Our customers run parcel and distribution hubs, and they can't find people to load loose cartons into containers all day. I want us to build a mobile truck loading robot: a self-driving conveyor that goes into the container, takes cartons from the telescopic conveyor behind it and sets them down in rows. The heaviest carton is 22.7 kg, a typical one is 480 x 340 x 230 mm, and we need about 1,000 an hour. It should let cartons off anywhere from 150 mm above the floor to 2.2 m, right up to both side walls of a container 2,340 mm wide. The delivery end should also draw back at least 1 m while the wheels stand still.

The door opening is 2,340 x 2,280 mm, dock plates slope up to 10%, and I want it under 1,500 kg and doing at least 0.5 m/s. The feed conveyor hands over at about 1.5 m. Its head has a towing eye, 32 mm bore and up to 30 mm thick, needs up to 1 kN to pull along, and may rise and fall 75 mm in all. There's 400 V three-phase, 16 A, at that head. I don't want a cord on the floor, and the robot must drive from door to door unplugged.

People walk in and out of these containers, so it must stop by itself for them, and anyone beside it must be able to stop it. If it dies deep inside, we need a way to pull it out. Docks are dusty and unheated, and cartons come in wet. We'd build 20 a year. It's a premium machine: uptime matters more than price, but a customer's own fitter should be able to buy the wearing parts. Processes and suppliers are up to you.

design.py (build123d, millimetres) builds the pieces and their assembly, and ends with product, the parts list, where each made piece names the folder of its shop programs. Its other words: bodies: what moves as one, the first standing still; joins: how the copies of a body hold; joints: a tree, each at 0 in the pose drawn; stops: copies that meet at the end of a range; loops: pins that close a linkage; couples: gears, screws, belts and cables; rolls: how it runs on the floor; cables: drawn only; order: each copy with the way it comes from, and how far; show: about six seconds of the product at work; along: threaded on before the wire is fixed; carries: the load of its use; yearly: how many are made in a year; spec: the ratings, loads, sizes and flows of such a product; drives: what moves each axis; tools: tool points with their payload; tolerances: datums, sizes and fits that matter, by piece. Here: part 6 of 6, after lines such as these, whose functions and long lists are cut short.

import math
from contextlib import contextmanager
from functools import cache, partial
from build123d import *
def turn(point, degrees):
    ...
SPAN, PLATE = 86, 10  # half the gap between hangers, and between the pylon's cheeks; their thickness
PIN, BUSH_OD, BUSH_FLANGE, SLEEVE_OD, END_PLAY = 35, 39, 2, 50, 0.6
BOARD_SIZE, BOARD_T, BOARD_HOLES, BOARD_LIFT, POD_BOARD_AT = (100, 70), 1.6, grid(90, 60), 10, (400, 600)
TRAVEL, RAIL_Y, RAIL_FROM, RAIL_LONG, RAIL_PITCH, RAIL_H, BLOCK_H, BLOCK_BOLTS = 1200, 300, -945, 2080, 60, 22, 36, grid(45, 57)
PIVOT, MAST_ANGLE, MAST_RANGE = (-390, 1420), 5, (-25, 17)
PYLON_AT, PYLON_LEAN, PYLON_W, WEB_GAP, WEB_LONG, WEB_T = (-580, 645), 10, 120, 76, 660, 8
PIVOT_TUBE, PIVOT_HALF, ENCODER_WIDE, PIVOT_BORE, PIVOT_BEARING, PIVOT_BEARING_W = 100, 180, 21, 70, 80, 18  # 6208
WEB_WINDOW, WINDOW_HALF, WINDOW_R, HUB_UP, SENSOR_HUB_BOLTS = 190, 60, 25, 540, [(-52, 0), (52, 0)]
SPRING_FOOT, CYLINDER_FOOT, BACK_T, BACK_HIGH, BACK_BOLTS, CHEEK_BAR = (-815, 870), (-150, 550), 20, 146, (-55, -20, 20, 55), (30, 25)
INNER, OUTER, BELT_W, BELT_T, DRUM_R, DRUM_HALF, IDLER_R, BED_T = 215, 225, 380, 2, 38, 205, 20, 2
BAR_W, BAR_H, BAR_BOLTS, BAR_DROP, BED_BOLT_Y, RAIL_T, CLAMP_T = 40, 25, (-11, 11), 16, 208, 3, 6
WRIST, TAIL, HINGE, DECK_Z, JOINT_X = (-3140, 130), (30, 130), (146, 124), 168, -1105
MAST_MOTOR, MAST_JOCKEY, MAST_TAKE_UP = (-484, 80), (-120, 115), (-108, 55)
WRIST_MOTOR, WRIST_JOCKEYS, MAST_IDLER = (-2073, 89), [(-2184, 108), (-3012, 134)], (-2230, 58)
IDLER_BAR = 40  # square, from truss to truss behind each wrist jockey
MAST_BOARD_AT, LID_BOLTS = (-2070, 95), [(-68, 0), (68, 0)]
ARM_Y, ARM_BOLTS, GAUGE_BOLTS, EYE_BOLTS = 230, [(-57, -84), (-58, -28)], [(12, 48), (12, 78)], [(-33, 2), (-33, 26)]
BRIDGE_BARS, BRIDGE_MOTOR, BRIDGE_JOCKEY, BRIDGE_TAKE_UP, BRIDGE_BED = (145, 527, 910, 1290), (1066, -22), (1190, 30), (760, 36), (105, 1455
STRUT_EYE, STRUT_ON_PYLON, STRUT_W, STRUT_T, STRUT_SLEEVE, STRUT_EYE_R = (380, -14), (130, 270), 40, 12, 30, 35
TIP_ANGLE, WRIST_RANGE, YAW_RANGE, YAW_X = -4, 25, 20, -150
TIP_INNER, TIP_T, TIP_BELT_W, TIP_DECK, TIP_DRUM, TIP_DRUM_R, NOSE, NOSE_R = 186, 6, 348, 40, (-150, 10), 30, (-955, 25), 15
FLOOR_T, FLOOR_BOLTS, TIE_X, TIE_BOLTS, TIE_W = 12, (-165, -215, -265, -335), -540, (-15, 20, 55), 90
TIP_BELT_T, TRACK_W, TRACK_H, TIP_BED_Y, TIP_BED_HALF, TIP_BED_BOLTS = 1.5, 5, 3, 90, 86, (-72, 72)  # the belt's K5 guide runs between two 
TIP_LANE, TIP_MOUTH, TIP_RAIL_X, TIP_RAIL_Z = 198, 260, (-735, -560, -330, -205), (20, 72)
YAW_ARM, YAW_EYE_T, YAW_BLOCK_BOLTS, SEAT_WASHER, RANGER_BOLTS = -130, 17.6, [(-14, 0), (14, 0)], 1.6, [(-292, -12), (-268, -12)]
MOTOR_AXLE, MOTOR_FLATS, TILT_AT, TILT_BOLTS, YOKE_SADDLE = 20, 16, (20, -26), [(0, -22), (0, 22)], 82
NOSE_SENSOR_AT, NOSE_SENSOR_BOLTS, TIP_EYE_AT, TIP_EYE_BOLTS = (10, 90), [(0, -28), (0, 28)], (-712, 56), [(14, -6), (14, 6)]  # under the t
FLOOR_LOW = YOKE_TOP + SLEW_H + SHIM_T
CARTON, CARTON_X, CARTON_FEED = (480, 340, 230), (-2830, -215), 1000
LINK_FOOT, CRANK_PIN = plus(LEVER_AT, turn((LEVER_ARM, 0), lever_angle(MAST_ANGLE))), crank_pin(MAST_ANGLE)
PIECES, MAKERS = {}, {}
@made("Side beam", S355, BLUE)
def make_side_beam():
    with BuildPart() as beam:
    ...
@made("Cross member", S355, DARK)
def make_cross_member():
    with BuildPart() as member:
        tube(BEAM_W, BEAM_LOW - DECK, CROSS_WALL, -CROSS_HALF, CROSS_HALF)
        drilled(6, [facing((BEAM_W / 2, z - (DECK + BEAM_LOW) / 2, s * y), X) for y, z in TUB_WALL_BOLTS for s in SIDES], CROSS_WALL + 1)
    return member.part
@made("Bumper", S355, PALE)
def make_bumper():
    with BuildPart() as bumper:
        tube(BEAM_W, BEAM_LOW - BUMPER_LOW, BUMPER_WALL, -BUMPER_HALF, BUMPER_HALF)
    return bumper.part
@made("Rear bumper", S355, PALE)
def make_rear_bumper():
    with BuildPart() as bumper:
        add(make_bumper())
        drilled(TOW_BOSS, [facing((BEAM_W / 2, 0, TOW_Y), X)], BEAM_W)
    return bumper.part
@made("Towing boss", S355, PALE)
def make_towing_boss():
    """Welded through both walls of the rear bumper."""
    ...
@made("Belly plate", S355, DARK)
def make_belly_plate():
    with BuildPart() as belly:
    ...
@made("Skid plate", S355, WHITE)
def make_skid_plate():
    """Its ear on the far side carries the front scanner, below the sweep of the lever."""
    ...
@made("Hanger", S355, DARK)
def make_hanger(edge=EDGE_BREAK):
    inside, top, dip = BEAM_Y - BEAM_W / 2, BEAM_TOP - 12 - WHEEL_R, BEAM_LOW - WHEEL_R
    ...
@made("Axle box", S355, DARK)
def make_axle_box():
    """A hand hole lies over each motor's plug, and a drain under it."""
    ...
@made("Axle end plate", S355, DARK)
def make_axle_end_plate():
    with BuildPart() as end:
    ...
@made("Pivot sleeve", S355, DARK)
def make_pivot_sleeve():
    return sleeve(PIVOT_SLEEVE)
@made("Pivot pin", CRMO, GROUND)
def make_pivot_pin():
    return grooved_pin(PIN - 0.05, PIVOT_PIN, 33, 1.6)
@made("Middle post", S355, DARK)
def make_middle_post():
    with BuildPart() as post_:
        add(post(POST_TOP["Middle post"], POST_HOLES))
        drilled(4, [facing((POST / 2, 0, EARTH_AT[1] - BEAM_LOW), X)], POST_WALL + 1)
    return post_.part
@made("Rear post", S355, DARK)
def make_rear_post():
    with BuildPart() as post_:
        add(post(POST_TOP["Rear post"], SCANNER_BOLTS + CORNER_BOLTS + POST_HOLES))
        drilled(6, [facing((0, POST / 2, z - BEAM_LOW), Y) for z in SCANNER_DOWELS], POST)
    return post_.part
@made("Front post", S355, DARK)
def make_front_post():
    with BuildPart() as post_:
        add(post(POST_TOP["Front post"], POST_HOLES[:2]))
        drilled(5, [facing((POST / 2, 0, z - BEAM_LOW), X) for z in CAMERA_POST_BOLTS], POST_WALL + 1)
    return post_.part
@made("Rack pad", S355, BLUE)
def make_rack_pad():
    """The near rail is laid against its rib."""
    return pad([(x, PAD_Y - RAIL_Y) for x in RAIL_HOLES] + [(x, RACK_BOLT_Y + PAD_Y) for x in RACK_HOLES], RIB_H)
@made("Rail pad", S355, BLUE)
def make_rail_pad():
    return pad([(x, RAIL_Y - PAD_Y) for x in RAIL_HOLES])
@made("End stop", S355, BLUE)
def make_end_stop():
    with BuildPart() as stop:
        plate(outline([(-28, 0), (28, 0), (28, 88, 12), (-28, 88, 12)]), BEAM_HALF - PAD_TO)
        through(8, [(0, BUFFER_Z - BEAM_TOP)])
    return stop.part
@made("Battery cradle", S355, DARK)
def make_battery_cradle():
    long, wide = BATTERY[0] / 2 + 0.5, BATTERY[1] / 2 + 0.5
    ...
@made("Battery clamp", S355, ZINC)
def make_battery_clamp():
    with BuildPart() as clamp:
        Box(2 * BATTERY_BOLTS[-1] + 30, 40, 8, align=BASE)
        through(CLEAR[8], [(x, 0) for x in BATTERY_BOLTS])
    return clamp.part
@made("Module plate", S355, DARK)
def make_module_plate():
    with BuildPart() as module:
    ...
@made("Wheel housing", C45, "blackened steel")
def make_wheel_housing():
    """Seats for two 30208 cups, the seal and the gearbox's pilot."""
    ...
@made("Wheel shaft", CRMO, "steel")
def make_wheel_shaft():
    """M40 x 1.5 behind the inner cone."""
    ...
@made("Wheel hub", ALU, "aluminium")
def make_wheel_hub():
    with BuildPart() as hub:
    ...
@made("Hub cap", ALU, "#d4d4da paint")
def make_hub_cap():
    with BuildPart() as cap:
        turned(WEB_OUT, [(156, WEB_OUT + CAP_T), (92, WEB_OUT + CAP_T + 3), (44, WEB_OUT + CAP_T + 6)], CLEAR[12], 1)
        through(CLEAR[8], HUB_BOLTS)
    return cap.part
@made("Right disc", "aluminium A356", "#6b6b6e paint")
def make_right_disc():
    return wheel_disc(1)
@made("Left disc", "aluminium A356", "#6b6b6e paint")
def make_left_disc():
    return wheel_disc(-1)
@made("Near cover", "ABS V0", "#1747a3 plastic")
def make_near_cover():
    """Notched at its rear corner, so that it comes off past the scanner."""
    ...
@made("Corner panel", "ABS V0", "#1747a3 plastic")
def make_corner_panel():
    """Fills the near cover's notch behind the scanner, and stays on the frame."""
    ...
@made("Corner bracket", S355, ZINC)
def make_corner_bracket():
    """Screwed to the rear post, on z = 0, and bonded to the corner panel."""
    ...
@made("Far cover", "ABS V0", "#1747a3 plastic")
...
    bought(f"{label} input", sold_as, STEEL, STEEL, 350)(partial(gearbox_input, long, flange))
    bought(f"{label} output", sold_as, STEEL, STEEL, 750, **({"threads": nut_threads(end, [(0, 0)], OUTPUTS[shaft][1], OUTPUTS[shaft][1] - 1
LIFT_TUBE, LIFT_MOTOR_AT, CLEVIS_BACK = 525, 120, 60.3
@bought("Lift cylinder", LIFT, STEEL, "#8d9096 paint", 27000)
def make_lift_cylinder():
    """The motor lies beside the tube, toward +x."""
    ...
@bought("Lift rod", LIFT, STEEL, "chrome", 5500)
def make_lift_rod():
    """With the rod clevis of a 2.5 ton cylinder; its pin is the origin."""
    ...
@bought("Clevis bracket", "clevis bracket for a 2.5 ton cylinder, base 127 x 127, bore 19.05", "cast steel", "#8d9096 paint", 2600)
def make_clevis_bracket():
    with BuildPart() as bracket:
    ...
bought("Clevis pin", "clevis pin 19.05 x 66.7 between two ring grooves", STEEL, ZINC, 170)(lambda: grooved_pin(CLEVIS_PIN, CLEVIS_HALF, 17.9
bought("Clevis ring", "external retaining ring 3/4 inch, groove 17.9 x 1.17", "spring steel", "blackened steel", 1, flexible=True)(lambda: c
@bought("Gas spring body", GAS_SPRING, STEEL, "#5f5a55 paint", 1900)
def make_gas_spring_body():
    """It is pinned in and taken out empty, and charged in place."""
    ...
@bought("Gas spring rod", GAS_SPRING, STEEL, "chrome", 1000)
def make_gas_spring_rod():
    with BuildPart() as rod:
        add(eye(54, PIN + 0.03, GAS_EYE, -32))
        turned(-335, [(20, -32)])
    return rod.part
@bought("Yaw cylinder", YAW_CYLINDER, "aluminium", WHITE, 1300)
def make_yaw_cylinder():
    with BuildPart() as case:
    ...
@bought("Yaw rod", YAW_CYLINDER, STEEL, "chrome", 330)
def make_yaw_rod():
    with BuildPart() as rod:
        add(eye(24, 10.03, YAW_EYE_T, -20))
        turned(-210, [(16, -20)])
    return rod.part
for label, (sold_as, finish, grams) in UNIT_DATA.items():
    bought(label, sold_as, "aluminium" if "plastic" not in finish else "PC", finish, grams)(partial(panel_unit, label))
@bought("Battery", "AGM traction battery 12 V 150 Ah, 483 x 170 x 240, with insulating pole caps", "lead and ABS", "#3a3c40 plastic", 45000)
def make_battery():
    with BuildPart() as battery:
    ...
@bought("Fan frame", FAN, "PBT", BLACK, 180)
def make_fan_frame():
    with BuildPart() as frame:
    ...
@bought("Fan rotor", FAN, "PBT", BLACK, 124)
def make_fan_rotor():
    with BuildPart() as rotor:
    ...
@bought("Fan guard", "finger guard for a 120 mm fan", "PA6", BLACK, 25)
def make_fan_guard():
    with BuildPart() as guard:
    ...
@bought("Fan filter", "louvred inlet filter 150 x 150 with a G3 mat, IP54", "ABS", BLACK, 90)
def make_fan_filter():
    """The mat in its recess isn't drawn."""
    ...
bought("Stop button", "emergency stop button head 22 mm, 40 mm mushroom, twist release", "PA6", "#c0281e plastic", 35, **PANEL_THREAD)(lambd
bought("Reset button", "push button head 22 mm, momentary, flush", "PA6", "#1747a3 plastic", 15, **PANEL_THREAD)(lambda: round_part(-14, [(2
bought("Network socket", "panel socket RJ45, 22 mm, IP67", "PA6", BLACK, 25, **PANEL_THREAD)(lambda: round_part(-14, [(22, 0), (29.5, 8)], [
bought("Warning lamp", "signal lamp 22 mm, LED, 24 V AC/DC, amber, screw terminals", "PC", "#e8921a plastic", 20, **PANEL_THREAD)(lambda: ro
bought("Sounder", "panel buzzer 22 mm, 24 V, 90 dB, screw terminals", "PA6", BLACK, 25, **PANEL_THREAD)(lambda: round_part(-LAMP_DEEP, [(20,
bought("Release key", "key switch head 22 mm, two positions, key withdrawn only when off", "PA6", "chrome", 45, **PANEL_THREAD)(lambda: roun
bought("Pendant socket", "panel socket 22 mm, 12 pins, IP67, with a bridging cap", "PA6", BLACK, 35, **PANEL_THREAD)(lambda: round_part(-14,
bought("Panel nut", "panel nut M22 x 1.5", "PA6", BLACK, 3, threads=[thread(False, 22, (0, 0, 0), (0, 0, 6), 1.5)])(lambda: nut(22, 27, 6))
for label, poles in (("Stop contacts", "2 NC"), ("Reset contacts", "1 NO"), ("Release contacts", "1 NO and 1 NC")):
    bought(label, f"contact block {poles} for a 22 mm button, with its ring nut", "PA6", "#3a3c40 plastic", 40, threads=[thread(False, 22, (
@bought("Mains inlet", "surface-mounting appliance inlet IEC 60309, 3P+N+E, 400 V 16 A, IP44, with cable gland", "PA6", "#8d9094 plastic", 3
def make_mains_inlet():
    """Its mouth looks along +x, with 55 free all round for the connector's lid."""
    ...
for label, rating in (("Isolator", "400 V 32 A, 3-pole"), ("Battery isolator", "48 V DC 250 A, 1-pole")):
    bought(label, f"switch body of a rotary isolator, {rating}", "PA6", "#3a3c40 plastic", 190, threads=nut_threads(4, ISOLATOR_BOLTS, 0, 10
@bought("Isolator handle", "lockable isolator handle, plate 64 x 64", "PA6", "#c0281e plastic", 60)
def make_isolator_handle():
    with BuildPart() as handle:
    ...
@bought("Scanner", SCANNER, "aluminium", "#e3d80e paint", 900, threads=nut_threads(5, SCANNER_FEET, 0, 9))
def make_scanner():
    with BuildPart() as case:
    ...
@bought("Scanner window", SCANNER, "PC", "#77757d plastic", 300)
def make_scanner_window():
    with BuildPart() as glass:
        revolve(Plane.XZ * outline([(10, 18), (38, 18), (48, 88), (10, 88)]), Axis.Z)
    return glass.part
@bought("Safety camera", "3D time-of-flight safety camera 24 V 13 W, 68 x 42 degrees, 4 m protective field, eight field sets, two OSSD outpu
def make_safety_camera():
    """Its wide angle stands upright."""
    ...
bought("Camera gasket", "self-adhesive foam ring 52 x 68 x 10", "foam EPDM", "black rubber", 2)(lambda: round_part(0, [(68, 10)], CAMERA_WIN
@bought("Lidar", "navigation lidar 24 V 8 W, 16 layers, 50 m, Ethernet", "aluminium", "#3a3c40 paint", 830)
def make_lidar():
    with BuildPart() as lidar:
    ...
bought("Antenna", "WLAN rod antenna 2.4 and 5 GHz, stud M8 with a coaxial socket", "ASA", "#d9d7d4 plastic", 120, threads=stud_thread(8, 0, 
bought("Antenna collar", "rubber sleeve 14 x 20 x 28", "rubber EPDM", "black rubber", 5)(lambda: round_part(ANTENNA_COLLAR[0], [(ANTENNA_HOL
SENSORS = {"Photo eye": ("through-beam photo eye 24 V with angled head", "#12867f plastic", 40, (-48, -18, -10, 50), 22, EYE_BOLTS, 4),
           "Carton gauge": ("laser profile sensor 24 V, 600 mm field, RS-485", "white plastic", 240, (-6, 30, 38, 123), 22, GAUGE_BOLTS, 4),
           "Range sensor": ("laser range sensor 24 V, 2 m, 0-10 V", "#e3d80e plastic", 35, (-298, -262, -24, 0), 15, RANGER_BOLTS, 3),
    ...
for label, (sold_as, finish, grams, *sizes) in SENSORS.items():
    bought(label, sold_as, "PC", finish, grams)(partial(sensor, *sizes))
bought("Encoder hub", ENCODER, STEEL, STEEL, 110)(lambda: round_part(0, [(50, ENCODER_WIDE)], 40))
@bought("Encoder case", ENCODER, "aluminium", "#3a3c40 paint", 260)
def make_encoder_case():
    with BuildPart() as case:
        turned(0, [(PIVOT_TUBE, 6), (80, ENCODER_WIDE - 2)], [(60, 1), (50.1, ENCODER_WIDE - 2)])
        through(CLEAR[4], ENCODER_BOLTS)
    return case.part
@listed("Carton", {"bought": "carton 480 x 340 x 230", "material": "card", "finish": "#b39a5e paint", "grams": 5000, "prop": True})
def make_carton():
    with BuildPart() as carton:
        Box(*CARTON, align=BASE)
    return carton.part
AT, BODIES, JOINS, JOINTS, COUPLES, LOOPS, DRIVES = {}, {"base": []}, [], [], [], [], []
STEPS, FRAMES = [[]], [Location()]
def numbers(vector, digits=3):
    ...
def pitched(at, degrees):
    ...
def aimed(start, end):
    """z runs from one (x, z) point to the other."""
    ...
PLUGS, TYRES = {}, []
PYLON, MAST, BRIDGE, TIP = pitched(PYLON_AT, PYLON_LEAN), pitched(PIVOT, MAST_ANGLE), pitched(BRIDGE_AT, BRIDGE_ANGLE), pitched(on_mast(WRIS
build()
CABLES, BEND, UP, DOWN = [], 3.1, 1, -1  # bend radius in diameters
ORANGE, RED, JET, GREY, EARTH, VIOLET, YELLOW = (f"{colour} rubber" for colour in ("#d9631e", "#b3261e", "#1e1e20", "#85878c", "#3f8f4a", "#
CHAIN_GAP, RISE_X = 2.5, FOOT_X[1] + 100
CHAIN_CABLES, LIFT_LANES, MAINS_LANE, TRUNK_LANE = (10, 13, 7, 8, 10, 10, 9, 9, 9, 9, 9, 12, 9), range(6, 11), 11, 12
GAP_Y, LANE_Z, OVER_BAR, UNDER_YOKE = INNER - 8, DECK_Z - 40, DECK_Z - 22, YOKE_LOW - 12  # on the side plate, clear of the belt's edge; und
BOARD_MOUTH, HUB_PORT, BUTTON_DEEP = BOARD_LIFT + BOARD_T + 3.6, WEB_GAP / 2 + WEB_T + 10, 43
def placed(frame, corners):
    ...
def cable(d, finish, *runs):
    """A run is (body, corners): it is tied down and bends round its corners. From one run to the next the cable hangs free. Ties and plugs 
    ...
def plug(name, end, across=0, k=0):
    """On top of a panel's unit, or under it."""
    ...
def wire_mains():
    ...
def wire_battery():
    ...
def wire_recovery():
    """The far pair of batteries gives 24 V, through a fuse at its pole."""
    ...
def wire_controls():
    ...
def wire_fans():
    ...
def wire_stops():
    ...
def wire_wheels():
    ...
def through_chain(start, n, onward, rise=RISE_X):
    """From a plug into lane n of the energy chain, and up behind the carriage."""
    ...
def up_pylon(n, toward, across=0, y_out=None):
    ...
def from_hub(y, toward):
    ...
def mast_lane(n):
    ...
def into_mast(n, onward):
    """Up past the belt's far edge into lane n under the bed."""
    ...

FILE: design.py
def out_of_mast(n):
    """Over the rear idler bar, under the front one, and down past the belt's far edge."""
    (rear, _), (front, height), y, x = *WRIST_JOCKEYS, mast_lane(n), WRIST[0] + 48 + 8 * n
    low = height - IDLER_BAR / 2 - 7
    return [(rear + 10, y, OVER_BAR), (rear - 60, y, OVER_BAR), (rear - 180, y, LANE_Z), (front + 150, y, LANE_Z), (front + 50, y, low), (x, y, low), (x, GAP_Y, low), (x, GAP_Y, WRIST[1] - 75)]


def under_wrist(y, onward):
    """After a slack loop the cable passes under the yaw axis."""
    return ("yoke", placed(TIP, [(YAW_X + YOKE_SADDLE + 12, y, UNDER_YOKE), (YAW_X, y, UNDER_YOKE)])), ("tip", placed(TIP, [(YAW_X - 120, y, UNDER_YOKE), *onward]))


def wire_boom_motors():
    servo = lambda n: plug("Servo drive", DOWN, k=2 + n)
    to_mast = lambda n, onward: (*through_chain(servo(n), n, up_pylon(n, -1)), into_mast(n, onward))
    to_wrist = lambda n: to_mast(n, [(WRIST_MOTOR[0] - 20, mast_lane(n), LANE_Z)] + out_of_mast(n))
    (x, z), y = MAST_MOTOR, PLUGS["mast pulley"][1]
    cable(10, ORANGE, *to_mast(0, [(x, mast_lane(0), z + 38), (x, y + 14, z + 38)]))
    (x, z), y = WRIST_MOTOR, PLUGS["wrist pulley"][1]
    cable(13, ORANGE, *to_mast(1, [(x + 200, mast_lane(1), LANE_Z), (x + 110, y, z), (x + 56, y, z)]))
    x = TIE_X + 60
    cable(8, ORANGE, *to_wrist(3), *under_wrist(5, [(x, 5, UNDER_YOKE), (x, YAW_ARM + 60, UNDER_YOKE)]), ("yaw cylinder", placed(TIP, [(x, YAW_ARM + 30, UNDER_YOKE), (x, YAW_ARM + 21, UNDER_YOKE)])))
    (x, z), y = TIP_DRUM, TIP_INNER - 5
    cable(7, ORANGE, *to_wrist(2), *under_wrist(16, [(x - 250, 16, UNDER_YOKE), (x - 250, y, UNDER_YOKE), (x - 250, y, z), (x - 10, y, z)]))
    end = PLUGS["bridge pulley"]
    (x, z), low = BRIDGE_MOTOR, STRUT_EYE[1] - PIN / 2 - 6
    cable(10, JET, *through_chain(servo(4), 4, up_pylon(4, 1)), ("bridge", placed(BRIDGE, [(STRUT_EYE[0] - 100, -80, low), (x - 300, -80, low), (x - 120, end[1], z)]) + [end]))
    end = PLUGS["pinion"]
    cable(10, ORANGE, *through_chain(servo(5), 5, [(RISE_X - 16, *end[1:]), end], RISE_X - 16))
    for k, n in enumerate(LIFT_LANES):  # three phases and earth as screened single cores of 10 mm2, and one cable for brake, encoder and limit switches
        y = 24 - 12 * k
        lift = placed(aimed(CYLINDER_FOOT, CRANK_PIN), [(LIFT_MOTOR_AT + 64, y, z) for z in (228, 240)])
        cable(9, (ORANGE, ORANGE, ORANGE, EARTH, JET)[k], *through_chain(plug("Lift drive", DOWN, 11 * k - 36), n, [(RISE_X - 90, y, 750)]), ("lift cylinder", lift))


def wire_boom_sensors():
    cable(9, JET, *through_chain(plug("Motion controller", DOWN, 45), TRUNK_LANE, placed(PYLON, [(HUB_PORT, -44, up) for up in (WEB_WINDOW + 10, HUB_UP - 18)])))
    across, up = turn((PIVOT[0] - PYLON_AT[0], PIVOT[1] - PYLON_AT[1]), PYLON_LEAN)
    y = PIVOT_HALF + 12
    cable(5, JET, ("carriage", placed(PYLON, [(HUB_PORT, 44, HUB_UP + 18), (HUB_PORT, 44, HUB_UP + 45), (95, 55, HUB_UP + 55), (95, y, HUB_UP + 55), (across, y, up - 100), (across, y, up - 40)])))
    (x, z), y, half = MAST_BOARD_AT, INNER - BOARD_MOUTH, BOARD_SIZE[0] / 2
    cable(7, JET, from_hub(-16, -1), into_mast(4, [(x + 200, mast_lane(4), LANE_Z), (x + half + 40, y, z - 13), (x + half, y, z - 13)]))
    from_board = lambda n, up: ("mast", placed(MAST, [(x - half, y, z + up), (x - half - 22 - n, y, z + up), (x - half - 22 - n, y - 12, OVER_BAR), *out_of_mast(n)[1:]]))
    for side, n in ((1, 4), (-1, 5)):
        (x0, _, z0, z1), lane, out = SENSORS["Range sensor"][3], 5 * side - 11, side * (TIP_INNER + TIP_T + 8)
        to_sensor = [(x0 - 12, lane, UNDER_YOKE), (x0 - 72, lane, -50), (x0 - 72, out, -50), (x0 - 72, out, (z0 + z1) / 2), (x0, out, (z0 + z1) / 2)]
        cable(5, JET, from_board(n, -13 * side), *under_wrist(lane, to_sensor))
    (at, lane), low = TILT_AT, FLOOR_LOW - 8
    cable(4, JET, from_board(6, -19), *under_wrist(lane, [(TIE_X + 150, lane, UNDER_YOKE), (TIE_X + 90, lane, low), (TIE_X + at + 20, lane, low)]))
    (at, lane), low = NOSE_SENSOR_AT, FLOOR_LOW - 11
    cable(5, JET, from_board(1, 6), *under_wrist(27, [(TIE_X + 190, 27, UNDER_YOKE), (TIE_X + 90, lane, low), (TIE_X + at + 25, lane, low)]))
    (at, up), out = TIP_EYE_AT, TIP_LANE + RAIL_T + 6
    cable(4, JET, from_board(0, 19), *under_wrist(38, [(TIE_X + 170, 38, UNDER_YOKE), (TIE_X + 90, out, UNDER_YOKE + 20), (at + 60, out, -5), (at + 60, out, up), (at + 20, out, up)]))
    for name, side, port, under in (("Photo eye", 1, 22, 0), ("Photo eye", -1, -44, 0), ("Carton gauge", -1, -26, RAIL_T)):
        x0, x1, low, _ = SENSORS[name][3]
        x, y = (x0 + x1) / 2 + 3 * under, side * (ARM_Y + PLATE + under + 11)
        cable(4, JET, from_hub(port, 1), ("mast", placed(MAST * pitched(HINGE, 0), [(x, side * 150, -130), (x, y, -130), (x, y, low)])))


for harness in (wire_mains, wire_battery, wire_recovery, wire_controls, wire_fans, wire_stops, wire_wheels, wire_boom_motors, wire_boom_sensors):
    harness()

def copies(name):
    return [place * MAKERS[name]() for place in AT[name]]


if __name__ == "__main__":
    assembly = Compound(children=[
        *copies("Side beam"),  # Side beam
        *copies("Cross member"),  # Cross member
        *copies("Bumper"),  # Bumper
        *copies("Rear bumper"),  # Rear bumper
        *copies("Towing boss"),  # Towing boss
        *copies("Belly plate"),  # Belly plate
        *copies("Skid plate"),  # Skid plate
        *copies("Hanger"),  # Hanger
        *copies("Axle box"),  # Axle box
        *copies("Axle end plate"),  # Axle end plate
        *copies("Pivot sleeve"),  # Pivot sleeve
        *copies("Pivot pin"),  # Pivot pin
        *copies("Middle post"),  # Middle post
        *copies("Rear post"),  # Rear post
        *copies("Front post"),  # Front post
        *copies("Rack pad"),  # Rack pad
        *copies("Rail pad"),  # Rail pad
        *copies("End stop"),  # End stop
        *copies("Battery cradle"),  # Battery cradle
        *copies("Battery clamp"),  # Battery clamp
        *copies("Module plate"),  # Module plate
        *copies("Wheel housing"),  # Wheel housing
        *copies("Wheel shaft"),  # Wheel shaft
        *copies("Wheel hub"),  # Wheel hub
        *copies("Hub cap"),  # Hub cap
        *copies("Right disc"),  # Right disc
        *copies("Left disc"),  # Left disc
        *copies("Near cover"),  # Near cover
        *copies("Corner panel"),  # Corner panel
        *copies("Corner bracket"),  # Corner bracket
        *copies("Far cover"),  # Far cover
        *copies("Hood"),  # Hood
        *copies("Cover stud"),  # Cover stud
        *copies("Cover hook"),  # Cover hook
        *copies("Cover foot"),  # Cover foot
        *copies("Drip tray"),  # Drip tray
        *copies("Tray pillar"),  # Tray pillar
        *copies("Panel pillar"),  # Panel pillar
        *copies("Control panel"),  # Control panel
        *copies("Camera plate"),  # Camera plate
        *copies("Near wall"),  # Near wall
        *copies("Far wall"),  # Far wall
        *copies("Hatch"),  # Hatch
        *copies("Rear cover"),  # Rear cover
        *copies("Power panel"),  # Power panel
        *copies("Drive panel"),  # Drive panel
        *copies("Fender"),  # Fender
        *copies("Right tub"),  # Right tub
        *copies("Left tub"),  # Left tub
        *copies("Scanner bracket"),  # Scanner bracket
        *copies("Scanner block"),  # Scanner block
        *copies("Antenna bracket"),  # Antenna bracket
        *copies("Conveyor guide"),  # Conveyor guide
        *copies("Front foot"),  # Front foot
        *copies("Rear foot"),  # Rear foot
        *copies("Pylon cheek"),  # Pylon cheek
        *copies("Pylon web"),  # Pylon web
        *copies("Gusset"),  # Gusset
        *copies("Cylinder plate"),  # Cylinder plate
        *copies("Cheek bar"),  # Cheek bar
        *copies("Pivot tube"),  # Pivot tube
        *copies("Distance tube"),  # Distance tube
        *copies("Lever"),  # Lever
        *copies("Lift link"),  # Lift link
        *copies("Link sleeve"),  # Link sleeve
        *copies("Link fork"),  # Link fork
        *copies("Link pin"),  # Link pin
        *copies("Bridge strut"),  # Bridge strut
        *copies("Strut sleeve"),  # Strut sleeve
        *copies("Pinion"),  # Pinion
        *copies("Rack"),  # Rack
        *copies("Cross bar"),  # Cross bar
        *copies("Roller tube"),  # Roller tube
        *copies("Idler end"),  # Idler end
        *copies("Drum end"),  # Drum end
        *copies("Drum shaft"),  # Drum shaft
        *copies("Drum housing"),  # Drum housing
        *copies("Idler spacer"),  # Idler spacer
        *copies("Take-up plate"),  # Take-up plate
        *copies("Jack block"),  # Jack block
        *copies("Near root plate"),  # Near root plate
        *copies("Far root plate"),  # Far root plate
        *copies("Near truss"),  # Near truss
        *copies("Gearbox ring"),  # Gearbox ring
        *copies("Jockey slide"),  # Jockey slide
        *copies("Slide block"),  # Slide block
        *copies("Front idler bar"),  # Front idler bar
        *copies("Rear idler bar"),  # Rear idler bar
        *copies("Far truss"),  # Far truss
        *copies("Splice plate"),  # Splice plate
        *copies("Cross shaft"),  # Cross shaft
        *copies("Transfer bar"),  # Transfer bar
        *copies("Pivot boss"),  # Pivot boss
        *copies("Pivot shaft"),  # Pivot shaft
        *copies("Pivot spacer"),  # Pivot spacer
        *copies("Wrist shaft"),  # Wrist shaft
        *copies("Mast bed"),  # Mast bed
        *copies("Mast rail"),  # Mast rail
        *copies("Rail clamp"),  # Rail clamp
        *copies("IO board"),  # IO board
        *copies("Board lid"),  # Board lid
        *copies("Near bridge side"),  # Near bridge side
        *copies("Far bridge side"),  # Far bridge side
        *copies("Bridge shaft"),  # Bridge shaft
        *copies("Bridge bed"),  # Bridge bed
        *copies("Near bridge rail"),  # Near bridge rail
        *copies("Far bridge rail"),  # Far bridge rail
        *copies("Hinge arm"),  # Hinge arm
        *copies("Arm bush"),  # Arm bush
        *copies("Hinge pin"),  # Hinge pin
        *copies("Hinge guard"),  # Hinge guard
        *copies("Skirt"),  # Skirt
        *copies("Skirt backing"),  # Skirt backing
        *copies("Skirt block"),  # Skirt block
        *copies("Skirt spacer"),  # Skirt spacer
        *copies("Short skirt clamp"),  # Short skirt clamp
        *copies("Tall skirt clamp"),  # Tall skirt clamp
        *copies("Hitch plate"),  # Hitch plate
        *copies("Hitch pin"),  # Hitch pin
        *copies("Hitch cap"),  # Hitch cap
        *copies("Near yoke cheek"),  # Near yoke cheek
        *copies("Far yoke cheek"),  # Far yoke cheek
        *copies("Yoke plate"),  # Yoke plate
        *copies("Transfer plate"),  # Transfer plate
        *copies("Transfer web"),  # Transfer web
        *copies("Bearing shim"),  # Bearing shim
        *copies("Tip floor"),  # Tip floor
        *copies("Tip tie"),  # Tip tie
        *copies("Cylinder block"),  # Cylinder block
        *copies("Tip side"),  # Tip side
        *copies("Tip bar"),  # Tip bar
        *copies("Tip bed"),  # Tip bed
        *copies("Far tip rail"),  # Far tip rail
        *copies("Tip rail"),  # Tip rail
        *copies("Mouth block"),  # Mouth block
        *copies("Lane block"),  # Lane block
        *copies("Tip clamp"),  # Tip clamp
        *copies("Sunk screw"),  # Sunk screw
        *copies("Hole plug"),  # Hole plug
        *copies("Earth stud"),  # Earth stud
        *copies("Beam plug"),  # Beam plug
        *copies("Bumper plug"),  # Bumper plug
        *copies("Post plug"),  # Post plug
        *copies("Guide plug"),  # Guide plug
        *copies("Lock nut M5"),  # Lock nut M5
        *copies("Lock nut M8"),  # Lock nut M8
        *copies("Lock nut M10"),  # Lock nut M10
        *copies("Dowel 6"),  # Dowel 6
        *copies("Dowel 8"),  # Dowel 8
        *copies("Dowel 10"),  # Dowel 10
        *copies("Tie rod"),  # Tie rod
        *copies("Washer M8"),  # Washer M8
        *copies("Washer M10"),  # Washer M10
        *copies("End washer M5"),  # End washer M5
        *copies("End washer M6"),  # End washer M6
        *copies("End washer M8"),  # End washer M8
        *copies("End washer M10"),  # End washer M10
        *copies("End washer M12"),  # End washer M12
        *copies("Support washer"),  # Support washer
        *copies("T-nut"),  # T-nut
        *copies("Hub key"),  # Hub key
        *copies("Drive key"),  # Drive key
        *copies("Drum key"),  # Drum key
        *copies("Circlip 35"),  # Circlip 35
        *copies("Circlip 20"),  # Circlip 20
        *copies("Bush 35"),  # Bush 35
        *copies("Bush 20"),  # Bush 20
        *copies("Crank bush"),  # Crank bush
        *copies("Hinge bush"),  # Hinge bush
        *copies("6004 inner ring"),  # 6004 inner ring
        *copies("6004 outer ring"),  # 6004 outer ring
        *copies("6005 inner ring"),  # 6005 inner ring
        *copies("6005 outer ring"),  # 6005 outer ring
        *copies("6208 inner ring"),  # 6208 inner ring
        *copies("6208 outer ring"),  # 6208 outer ring
        *copies("6305 inner ring"),  # 6305 inner ring
        *copies("6305 outer ring"),  # 6305 outer ring
        *copies("Taper cup"),  # Taper cup
        *copies("Taper cone"),  # Taper cone
        *copies("Shaft seal"),  # Shaft seal
        *copies("Bearing nut"),  # Bearing nut
        *copies("Yaw outer ring"),  # Yaw outer ring
        *copies("Yaw inner ring"),  # Yaw inner ring
        *copies("Rod screw"),  # Rod screw
        *copies("Shaft collar"),  # Shaft collar
        *copies("Set screw"),  # Set screw
        *copies("Jack screw"),  # Jack screw
        *copies("Standoff"),  # Standoff
        *copies("Rail"),  # Rail
        *copies("Rail block"),  # Rail block
        *copies("Buffer"),  # Buffer
        *copies("Wheel roller"),  # Wheel roller
        *copies("Roller sleeve"),  # Roller sleeve
        *copies("Return roller shell"),  # Return roller shell
        *copies("Return roller axle"),  # Return roller axle
        *copies("Nose roller shell"),  # Nose roller shell
        *copies("Nose roller axle"),  # Nose roller axle
        *copies("Drum motor shell"),  # Drum motor shell
        *copies("Drum motor axle"),  # Drum motor axle
        *copies("Jockey spindle"),  # Jockey spindle
        *copies("Jockey wheel"),  # Jockey wheel
        *copies("Wrist jockey spindle"),  # Wrist jockey spindle
        *copies("Wrist jockey wheel"),  # Wrist jockey wheel
        *copies("Drive pulley"),  # Drive pulley
        *copies("Drum pulley"),  # Drum pulley
        *copies("Wrist pulley"),  # Wrist pulley
        *copies("Yoke pulley"),  # Yoke pulley
        *copies("Mast belt"),  # Mast belt
        *copies("Bridge belt"),  # Bridge belt
        *copies("Tip belt"),  # Tip belt
        *copies("Mast timing belt"),  # Mast timing belt
        *copies("Bridge timing belt"),  # Bridge timing belt
        *copies("Wrist timing belt"),  # Wrist timing belt
        *copies("Grommet"),  # Grommet
        *copies("Hand hole trim"),  # Hand hole trim
        *copies("Rim seal"),  # Rim seal
        *copies("Panel gasket"),  # Panel gasket
        *copies("Towing eye"),  # Towing eye
        *copies("Edge strip"),  # Edge strip
        *copies("Cable saddle"),  # Cable saddle
        *copies("Chain bracket"),  # Chain bracket
        *copies("Energy chain"),  # Energy chain
        *copies("Large motor case"),  # Large motor case
        *copies("Large motor rotor"),  # Large motor rotor
        *copies("Small motor case"),  # Small motor case
        *copies("Small motor rotor"),  # Small motor rotor
        *copies("Wheel gearbox case"),  # Wheel gearbox case
        *copies("Wheel gearbox input"),  # Wheel gearbox input
        *copies("Wheel gearbox output"),  # Wheel gearbox output
        *copies("Wrist gearbox case"),  # Wrist gearbox case
        *copies("Wrist gearbox input"),  # Wrist gearbox input
        *copies("Wrist gearbox output"),  # Wrist gearbox output
        *copies("Small gearbox case"),  # Small gearbox case
        *copies("Small gearbox input"),  # Small gearbox input
        *copies("Small gearbox output"),  # Small gearbox output
        *copies("Lift cylinder"),  # Lift cylinder
        *copies("Lift rod"),  # Lift rod
        *copies("Clevis bracket"),  # Clevis bracket
        *copies("Clevis pin"),  # Clevis pin
        *copies("Clevis ring"),  # Clevis ring
        *copies("Gas spring body"),  # Gas spring body
        *copies("Gas spring rod"),  # Gas spring rod
        *copies("Yaw cylinder"),  # Yaw cylinder
        *copies("Yaw rod"),  # Yaw rod
        *copies("Breaker"),  # Breaker
        *copies("Mains filter"),  # Mains filter
        *copies("Charger"),  # Charger
        *copies("Main fuse"),  # Main fuse
        *copies("Contactor"),  # Contactor
        *copies("Converter"),  # Converter
        *copies("Computer"),  # Computer
        *copies("Motion controller"),  # Motion controller
        *copies("Safety controller"),  # Safety controller
        *copies("Inclinometer"),  # Inclinometer
        *copies("Servo drive"),  # Servo drive
        *copies("Lift drive"),  # Lift drive
        *copies("Bus terminal"),  # Bus terminal
        *copies("Brake resistor"),  # Brake resistor
        *copies("Battery monitor"),  # Battery monitor
        *copies("Circuit protector"),  # Circuit protector
        *copies("Brake release"),  # Brake release
        *copies("Battery"),  # Battery
        *copies("Fan frame"),  # Fan frame
        *copies("Fan rotor"),  # Fan rotor
        *copies("Fan guard"),  # Fan guard
        *copies("Fan filter"),  # Fan filter
        *copies("Stop button"),  # Stop button
        *copies("Reset button"),  # Reset button
        *copies("Network socket"),  # Network socket
        *copies("Warning lamp"),  # Warning lamp
        *copies("Sounder"),  # Sounder
        *copies("Release key"),  # Release key
        *copies("Pendant socket"),  # Pendant socket
        *copies("Panel nut"),  # Panel nut
        *copies("Stop contacts"),  # Stop contacts
        *copies("Reset contacts"),  # Reset contacts
        *copies("Release contacts"),  # Release contacts
        *copies("Mains inlet"),  # Mains inlet
        *copies("Isolator"),  # Isolator
        *copies("Battery isolator"),  # Battery isolator
        *copies("Isolator handle"),  # Isolator handle
        *copies("Scanner"),  # Scanner
        *copies("Scanner window"),  # Scanner window
        *copies("Safety camera"),  # Safety camera
        *copies("Camera gasket"),  # Camera gasket
        *copies("Lidar"),  # Lidar
        *copies("Antenna"),  # Antenna
        *copies("Antenna collar"),  # Antenna collar
        *copies("Photo eye"),  # Photo eye
        *copies("Carton gauge"),  # Carton gauge
        *copies("Range sensor"),  # Range sensor
        *copies("Tip inclinometer"),  # Tip inclinometer
        *copies("Nose sensor"),  # Nose sensor
        *copies("Tip eye"),  # Tip eye
        *copies("Sensor hub"),  # Sensor hub
        *copies("Encoder hub"),  # Encoder hub
        *copies("Encoder case"),  # Encoder case
        *copies("Carton"),  # Carton
        *copies("Cap screw M8x25"),  # Cap screw M8x25
        *copies("Cap screw M6x20"),  # Cap screw M6x20
        *copies("Cap screw M12x25"),  # Cap screw M12x25
        *copies("Cap screw M8x35"),  # Cap screw M8x35
        *copies("Cap screw M10x180"),  # Cap screw M10x180
        *copies("Cap screw M12x40"),  # Cap screw M12x40
        *copies("Cap screw M6x25"),  # Cap screw M6x25
        *copies("Cap screw M6x35"),  # Cap screw M6x35
        *copies("Cap screw M6x12"),  # Cap screw M6x12
        *copies("Cap screw M4x25"),  # Cap screw M4x25
        *copies("Cap screw M4x14"),  # Cap screw M4x14
        *copies("Cap screw M5x35"),  # Cap screw M5x35
        *copies("Cap screw M5x20"),  # Cap screw M5x20
        *copies("Button screw M6x16"),  # Button screw M6x16
        *copies("Cap screw M8x30"),  # Cap screw M8x30
        *copies("Cap screw M6x16"),  # Cap screw M6x16
        *copies("Cap screw M12x35"),  # Cap screw M12x35
        *copies("Cap screw M10x40"),  # Cap screw M10x40
        *copies("Button screw M10x20"),  # Button screw M10x20
        *copies("Cap screw M3x6"),  # Cap screw M3x6
        *copies("Cap screw M4x10"),  # Cap screw M4x10
        *copies("Button screw M5x10"),  # Button screw M5x10
        *copies("Button screw M4x10"),  # Button screw M4x10
        *copies("Button screw M10x30"),  # Button screw M10x30
        *copies("Button screw M6x35"),  # Button screw M6x35
        *copies("Button screw M6x25"),  # Button screw M6x25
        *copies("Button screw M6x20"),  # Button screw M6x20
        *copies("Cap screw M5x25"),  # Cap screw M5x25
        *copies("Cap screw M12x60"),  # Cap screw M12x60
        *copies("Cap screw M16x120"),  # Cap screw M16x120
        *copies("Cap screw M8x40"),  # Cap screw M8x40
        *copies("Cap screw M16x100"),  # Cap screw M16x100
        *copies("Button screw M10x25"),  # Button screw M10x25
        *copies("Cap screw M10x25"),  # Cap screw M10x25
        *copies("Cap screw M6x70"),  # Cap screw M6x70
        *copies("Button screw M5x25"),  # Button screw M5x25
        *copies("Cap screw M4x30"),  # Cap screw M4x30
        *copies("Button screw M8x16"),  # Button screw M8x16
        *copies("Button screw M5x8"),  # Button screw M5x8
        *copies("Button screw M5x16"),  # Button screw M5x16
        *copies("Cap screw M5x90"),  # Cap screw M5x90
        *copies("Cap screw M5x30"),  # Cap screw M5x30
        *copies("Cap screw M3x20"),  # Cap screw M3x20
        *copies("Cap screw M3x16"),  # Cap screw M3x16
        *copies("Cap screw M8x16"),  # Cap screw M8x16
        *copies("Button screw M6x12"),  # Button screw M6x12
        *copies("Button screw M5x12"),  # Button screw M5x12
        *copies("Button screw M6x10"),  # Button screw M6x10
        *copies("Cap screw M4x45"),  # Cap screw M4x45
        *copies("Button screw M4x16"),  # Button screw M4x16
        *copies("Button screw M4x6"),  # Button screw M4x6
        *copies("Button screw M8x25"),  # Button screw M8x25
        *copies("Button screw M6x30"),  # Button screw M6x30
        *copies("Button screw M10x45"),  # Button screw M10x45
        *copies("Cap screw M10x20"),  # Cap screw M10x20
        *copies("Button screw M4x8"),  # Button screw M4x8
        *copies("Cap screw M4x35"),  # Cap screw M4x35
        *copies("Cap screw M5x14"),  # Cap screw M5x14
        *copies("Cap screw M5x12"),  # Cap screw M5x12
    ])


def show_step(roll, retraction, mast, tip, yaw, feed):
    belts = {f"{name} drum": round(math.degrees(feed / radius)) for name, radius in (("bridge", DRUM_R + BELT_T), ("mast", DRUM_R + BELT_T), ("tip", TIP_DRUM_R + TIP_BELT_T))}
    return {"move": {"roll": roll, "retraction": retraction, "mast pitch": mast, "tip pitch": tip, "tip yaw": yaw, "front carton": feed, "rear carton": feed, **belts}, "seconds": 1.4}


SHOW = [show_step(*pose) for pose in ((500, 0, -22, 24, 18, 0), (500, 0, -22, 24, -18, 0), (500, 0, 4, 6, 0, 0), (500, 0, 4, 6, 0, CARTON_FEED), (200, 900, 0, 6, 0, CARTON_FEED))]

product = {
    "name": "Mobile truck loading conveyor robot",
    "yearly": 20,
    "pieces": PIECES,
    "bodies": BODIES,
    "joins": JOINS,
    "joints": JOINTS,
    "loops": LOOPS,
    "couples": COUPLES,
    "drives": DRIVES,
    # Dowel holes that are reamed through both pieces at assembly; the pieces are marked and stay a pair
    "tolerances": {"together": [[plate_, f"{side} {name}"] for side in ("Near", "Far") for plate_, name in (("Splice plate", "truss"), ("Splice plate", "root plate"), ("Yoke plate", "yoke cheek"))]},
    "stops": [{"joint": "retraction", "at": 0, "between": ["Front foot-1", "Buffer-1"]}, {"joint": "retraction", "at": TRAVEL, "between": ["Rear foot-1", "Buffer-2"]}],
    # The roller wheels also shift the base sideways and turn it on the spot; only its travel is given
    "rolls": {"along": [-1, 0, 0], "wheels": TYRES},
    "tools": [{"on": "Tip bed-1", "at": numbers((TIP * Pos(NOSE[0] + CARTON[0] / 2, 0, TIP_DECK)).position), "payload_kg": 22.7}],
    "carries": [{"on": ["Tip bed-1", "Tip bed-2"], "newtons": round(22.7 * 9.81)}, {"on": ["Hitch pin-1"], "newtons": 1000, "way": [1, 0, 0]}],
    # Rails
    # 400 V 3~, 16 A: the feed conveyor carries the mains to its head, behind a residual current trip of its own, and a short lead from there plugs into the inlet
    #   under the hitch, so no cord lies on the floor. A 5 x 2.5 mm2 chain cable goes on along the bridge, down the pylon and through the energy chain to isolator and breaker
    #   in the far pod, then filter and charger in the near one. The earth core goes to studs on the hitch and the drive panel, and on to frame, walls, power panel and control panel.
    # 48 V, 200 A: four 12 V batteries in series, floated by the charger; it gives the drives up to 100 A, and by the battery monitor's shunt and probe holds the
    #   batteries to 35 A (0.23 C) and to their temperature. Isolator in the minus lead; main fuse, two contactors in series, bus terminal;
    #   from there a fused two-core feed to each servo drive and to the brake resistor, and two cores of 10 mm2 to the lift drive.
    # 24 V, 20 A: the converter, fed ahead of the contactors from the charger's fused output, and the circuit protector, whose channels are: computer with lidar 4 A;
    #   safety controller with scanners, cameras, lamps, sounder and coils 5 A; drives' logic and brakes 8 A, on red 2.5 mm2 from drive to drive; and, through the motion controller's
    #   terminals, that controller 1 A, the fans 1 A and the boom's sensor trunk 2 A.
    # 24 V, 4 A, for recovery: from the far pair of batteries, whatever the isolator and the controls do, to the brake release module. The key switch on the control panel
    #   closes it onto the four wheel brakes, through diodes at their drives, and by its other contact keeps all torque off; the robot can then be towed by its eye.
    # Motors: one cable each carries phases, brake and encoder (or hall sensors), from its drive, counted from the front
    #   servo drives 1, 2, 9, 10: the wheel motors, 26 A, 52 A peak, through the belly into the axle boxes;
    #   servo drive 3: mast belt, 11 A; 4: wrist, 26 A, 40 A peak; 5: tip drum, 4 A; 6: yaw cylinder, 6 A; these through energy chain, pylon and mast;
    #   servo drive 7: bridge belt, 11 A, through chain and pylon; 8: retraction, 11 A, through the chain;
    #   lift drive: lift cylinder, 50 A, 75 A peak, on four single cores of 10 mm2 (74 A each; 68 of bend radius against the chain's 125), and a cable of its own for
    #   brake, encoder and the two limit switches; through the chain.
    # Signals
    #   violet: EtherCAT alone, from the motion controller to the safety controller and from drive to drive; Ethernet from the computer to the controller and the network socket.
    #   computer: lidar (24 V and Ethernet) and antenna. Motion controller: inclinometer, the pod's IO board, and the trunk to the sensor hub.
    #   pod's IO board: the two fans on its outputs. Sensor hub: pivot encoder, carton gauge and the mast's IO board, which reads the two range sensors,
    #   the tip's carton eye and the tip's inclinometer; by that the wrist drive takes out the stretch of its belt under a carton. The nose sensor is looped from that board's
    #   supply and bus plug; it stops travel, retraction and boom when anything but the planned place lies ahead of the nose.
    # Stop circuit, yellow, two channels: the stop buttons at the four outer corners, in two pairs, the two scanners and the two safety cameras go to the safety controller, which
    #   ramps the drives down, takes their torque off by the yellow lead that runs through all eleven, and opens both contactors; the spring brakes then close. Only the reset button
    #   lets it start again. It reads the safe positions of lift and retraction over FSoE, and by them picks the fields, which leave out only the boom's own outline. The cameras look
    #   forward from 475 each side of the boom, so that each sees what the boom hides from the other and from the scanners, from the floor up and to 0.7 m past the nose.
    #   The safety controller flashes the four lamps and sounds the buzzer for two seconds before any axis starts or the base reverses, and keeps the lamps flashing while it moves.
    #   A pendant with stop and enabling switch, in its socket, moves any one axis at creep speed; its cable also carries the key switch's second contact.
    "cables": CABLES,
    "order": STEPS[0],
    "show": SHOW,
    "spec": {"grams": 1325000, "volts": 400, "watts": 5500},
}
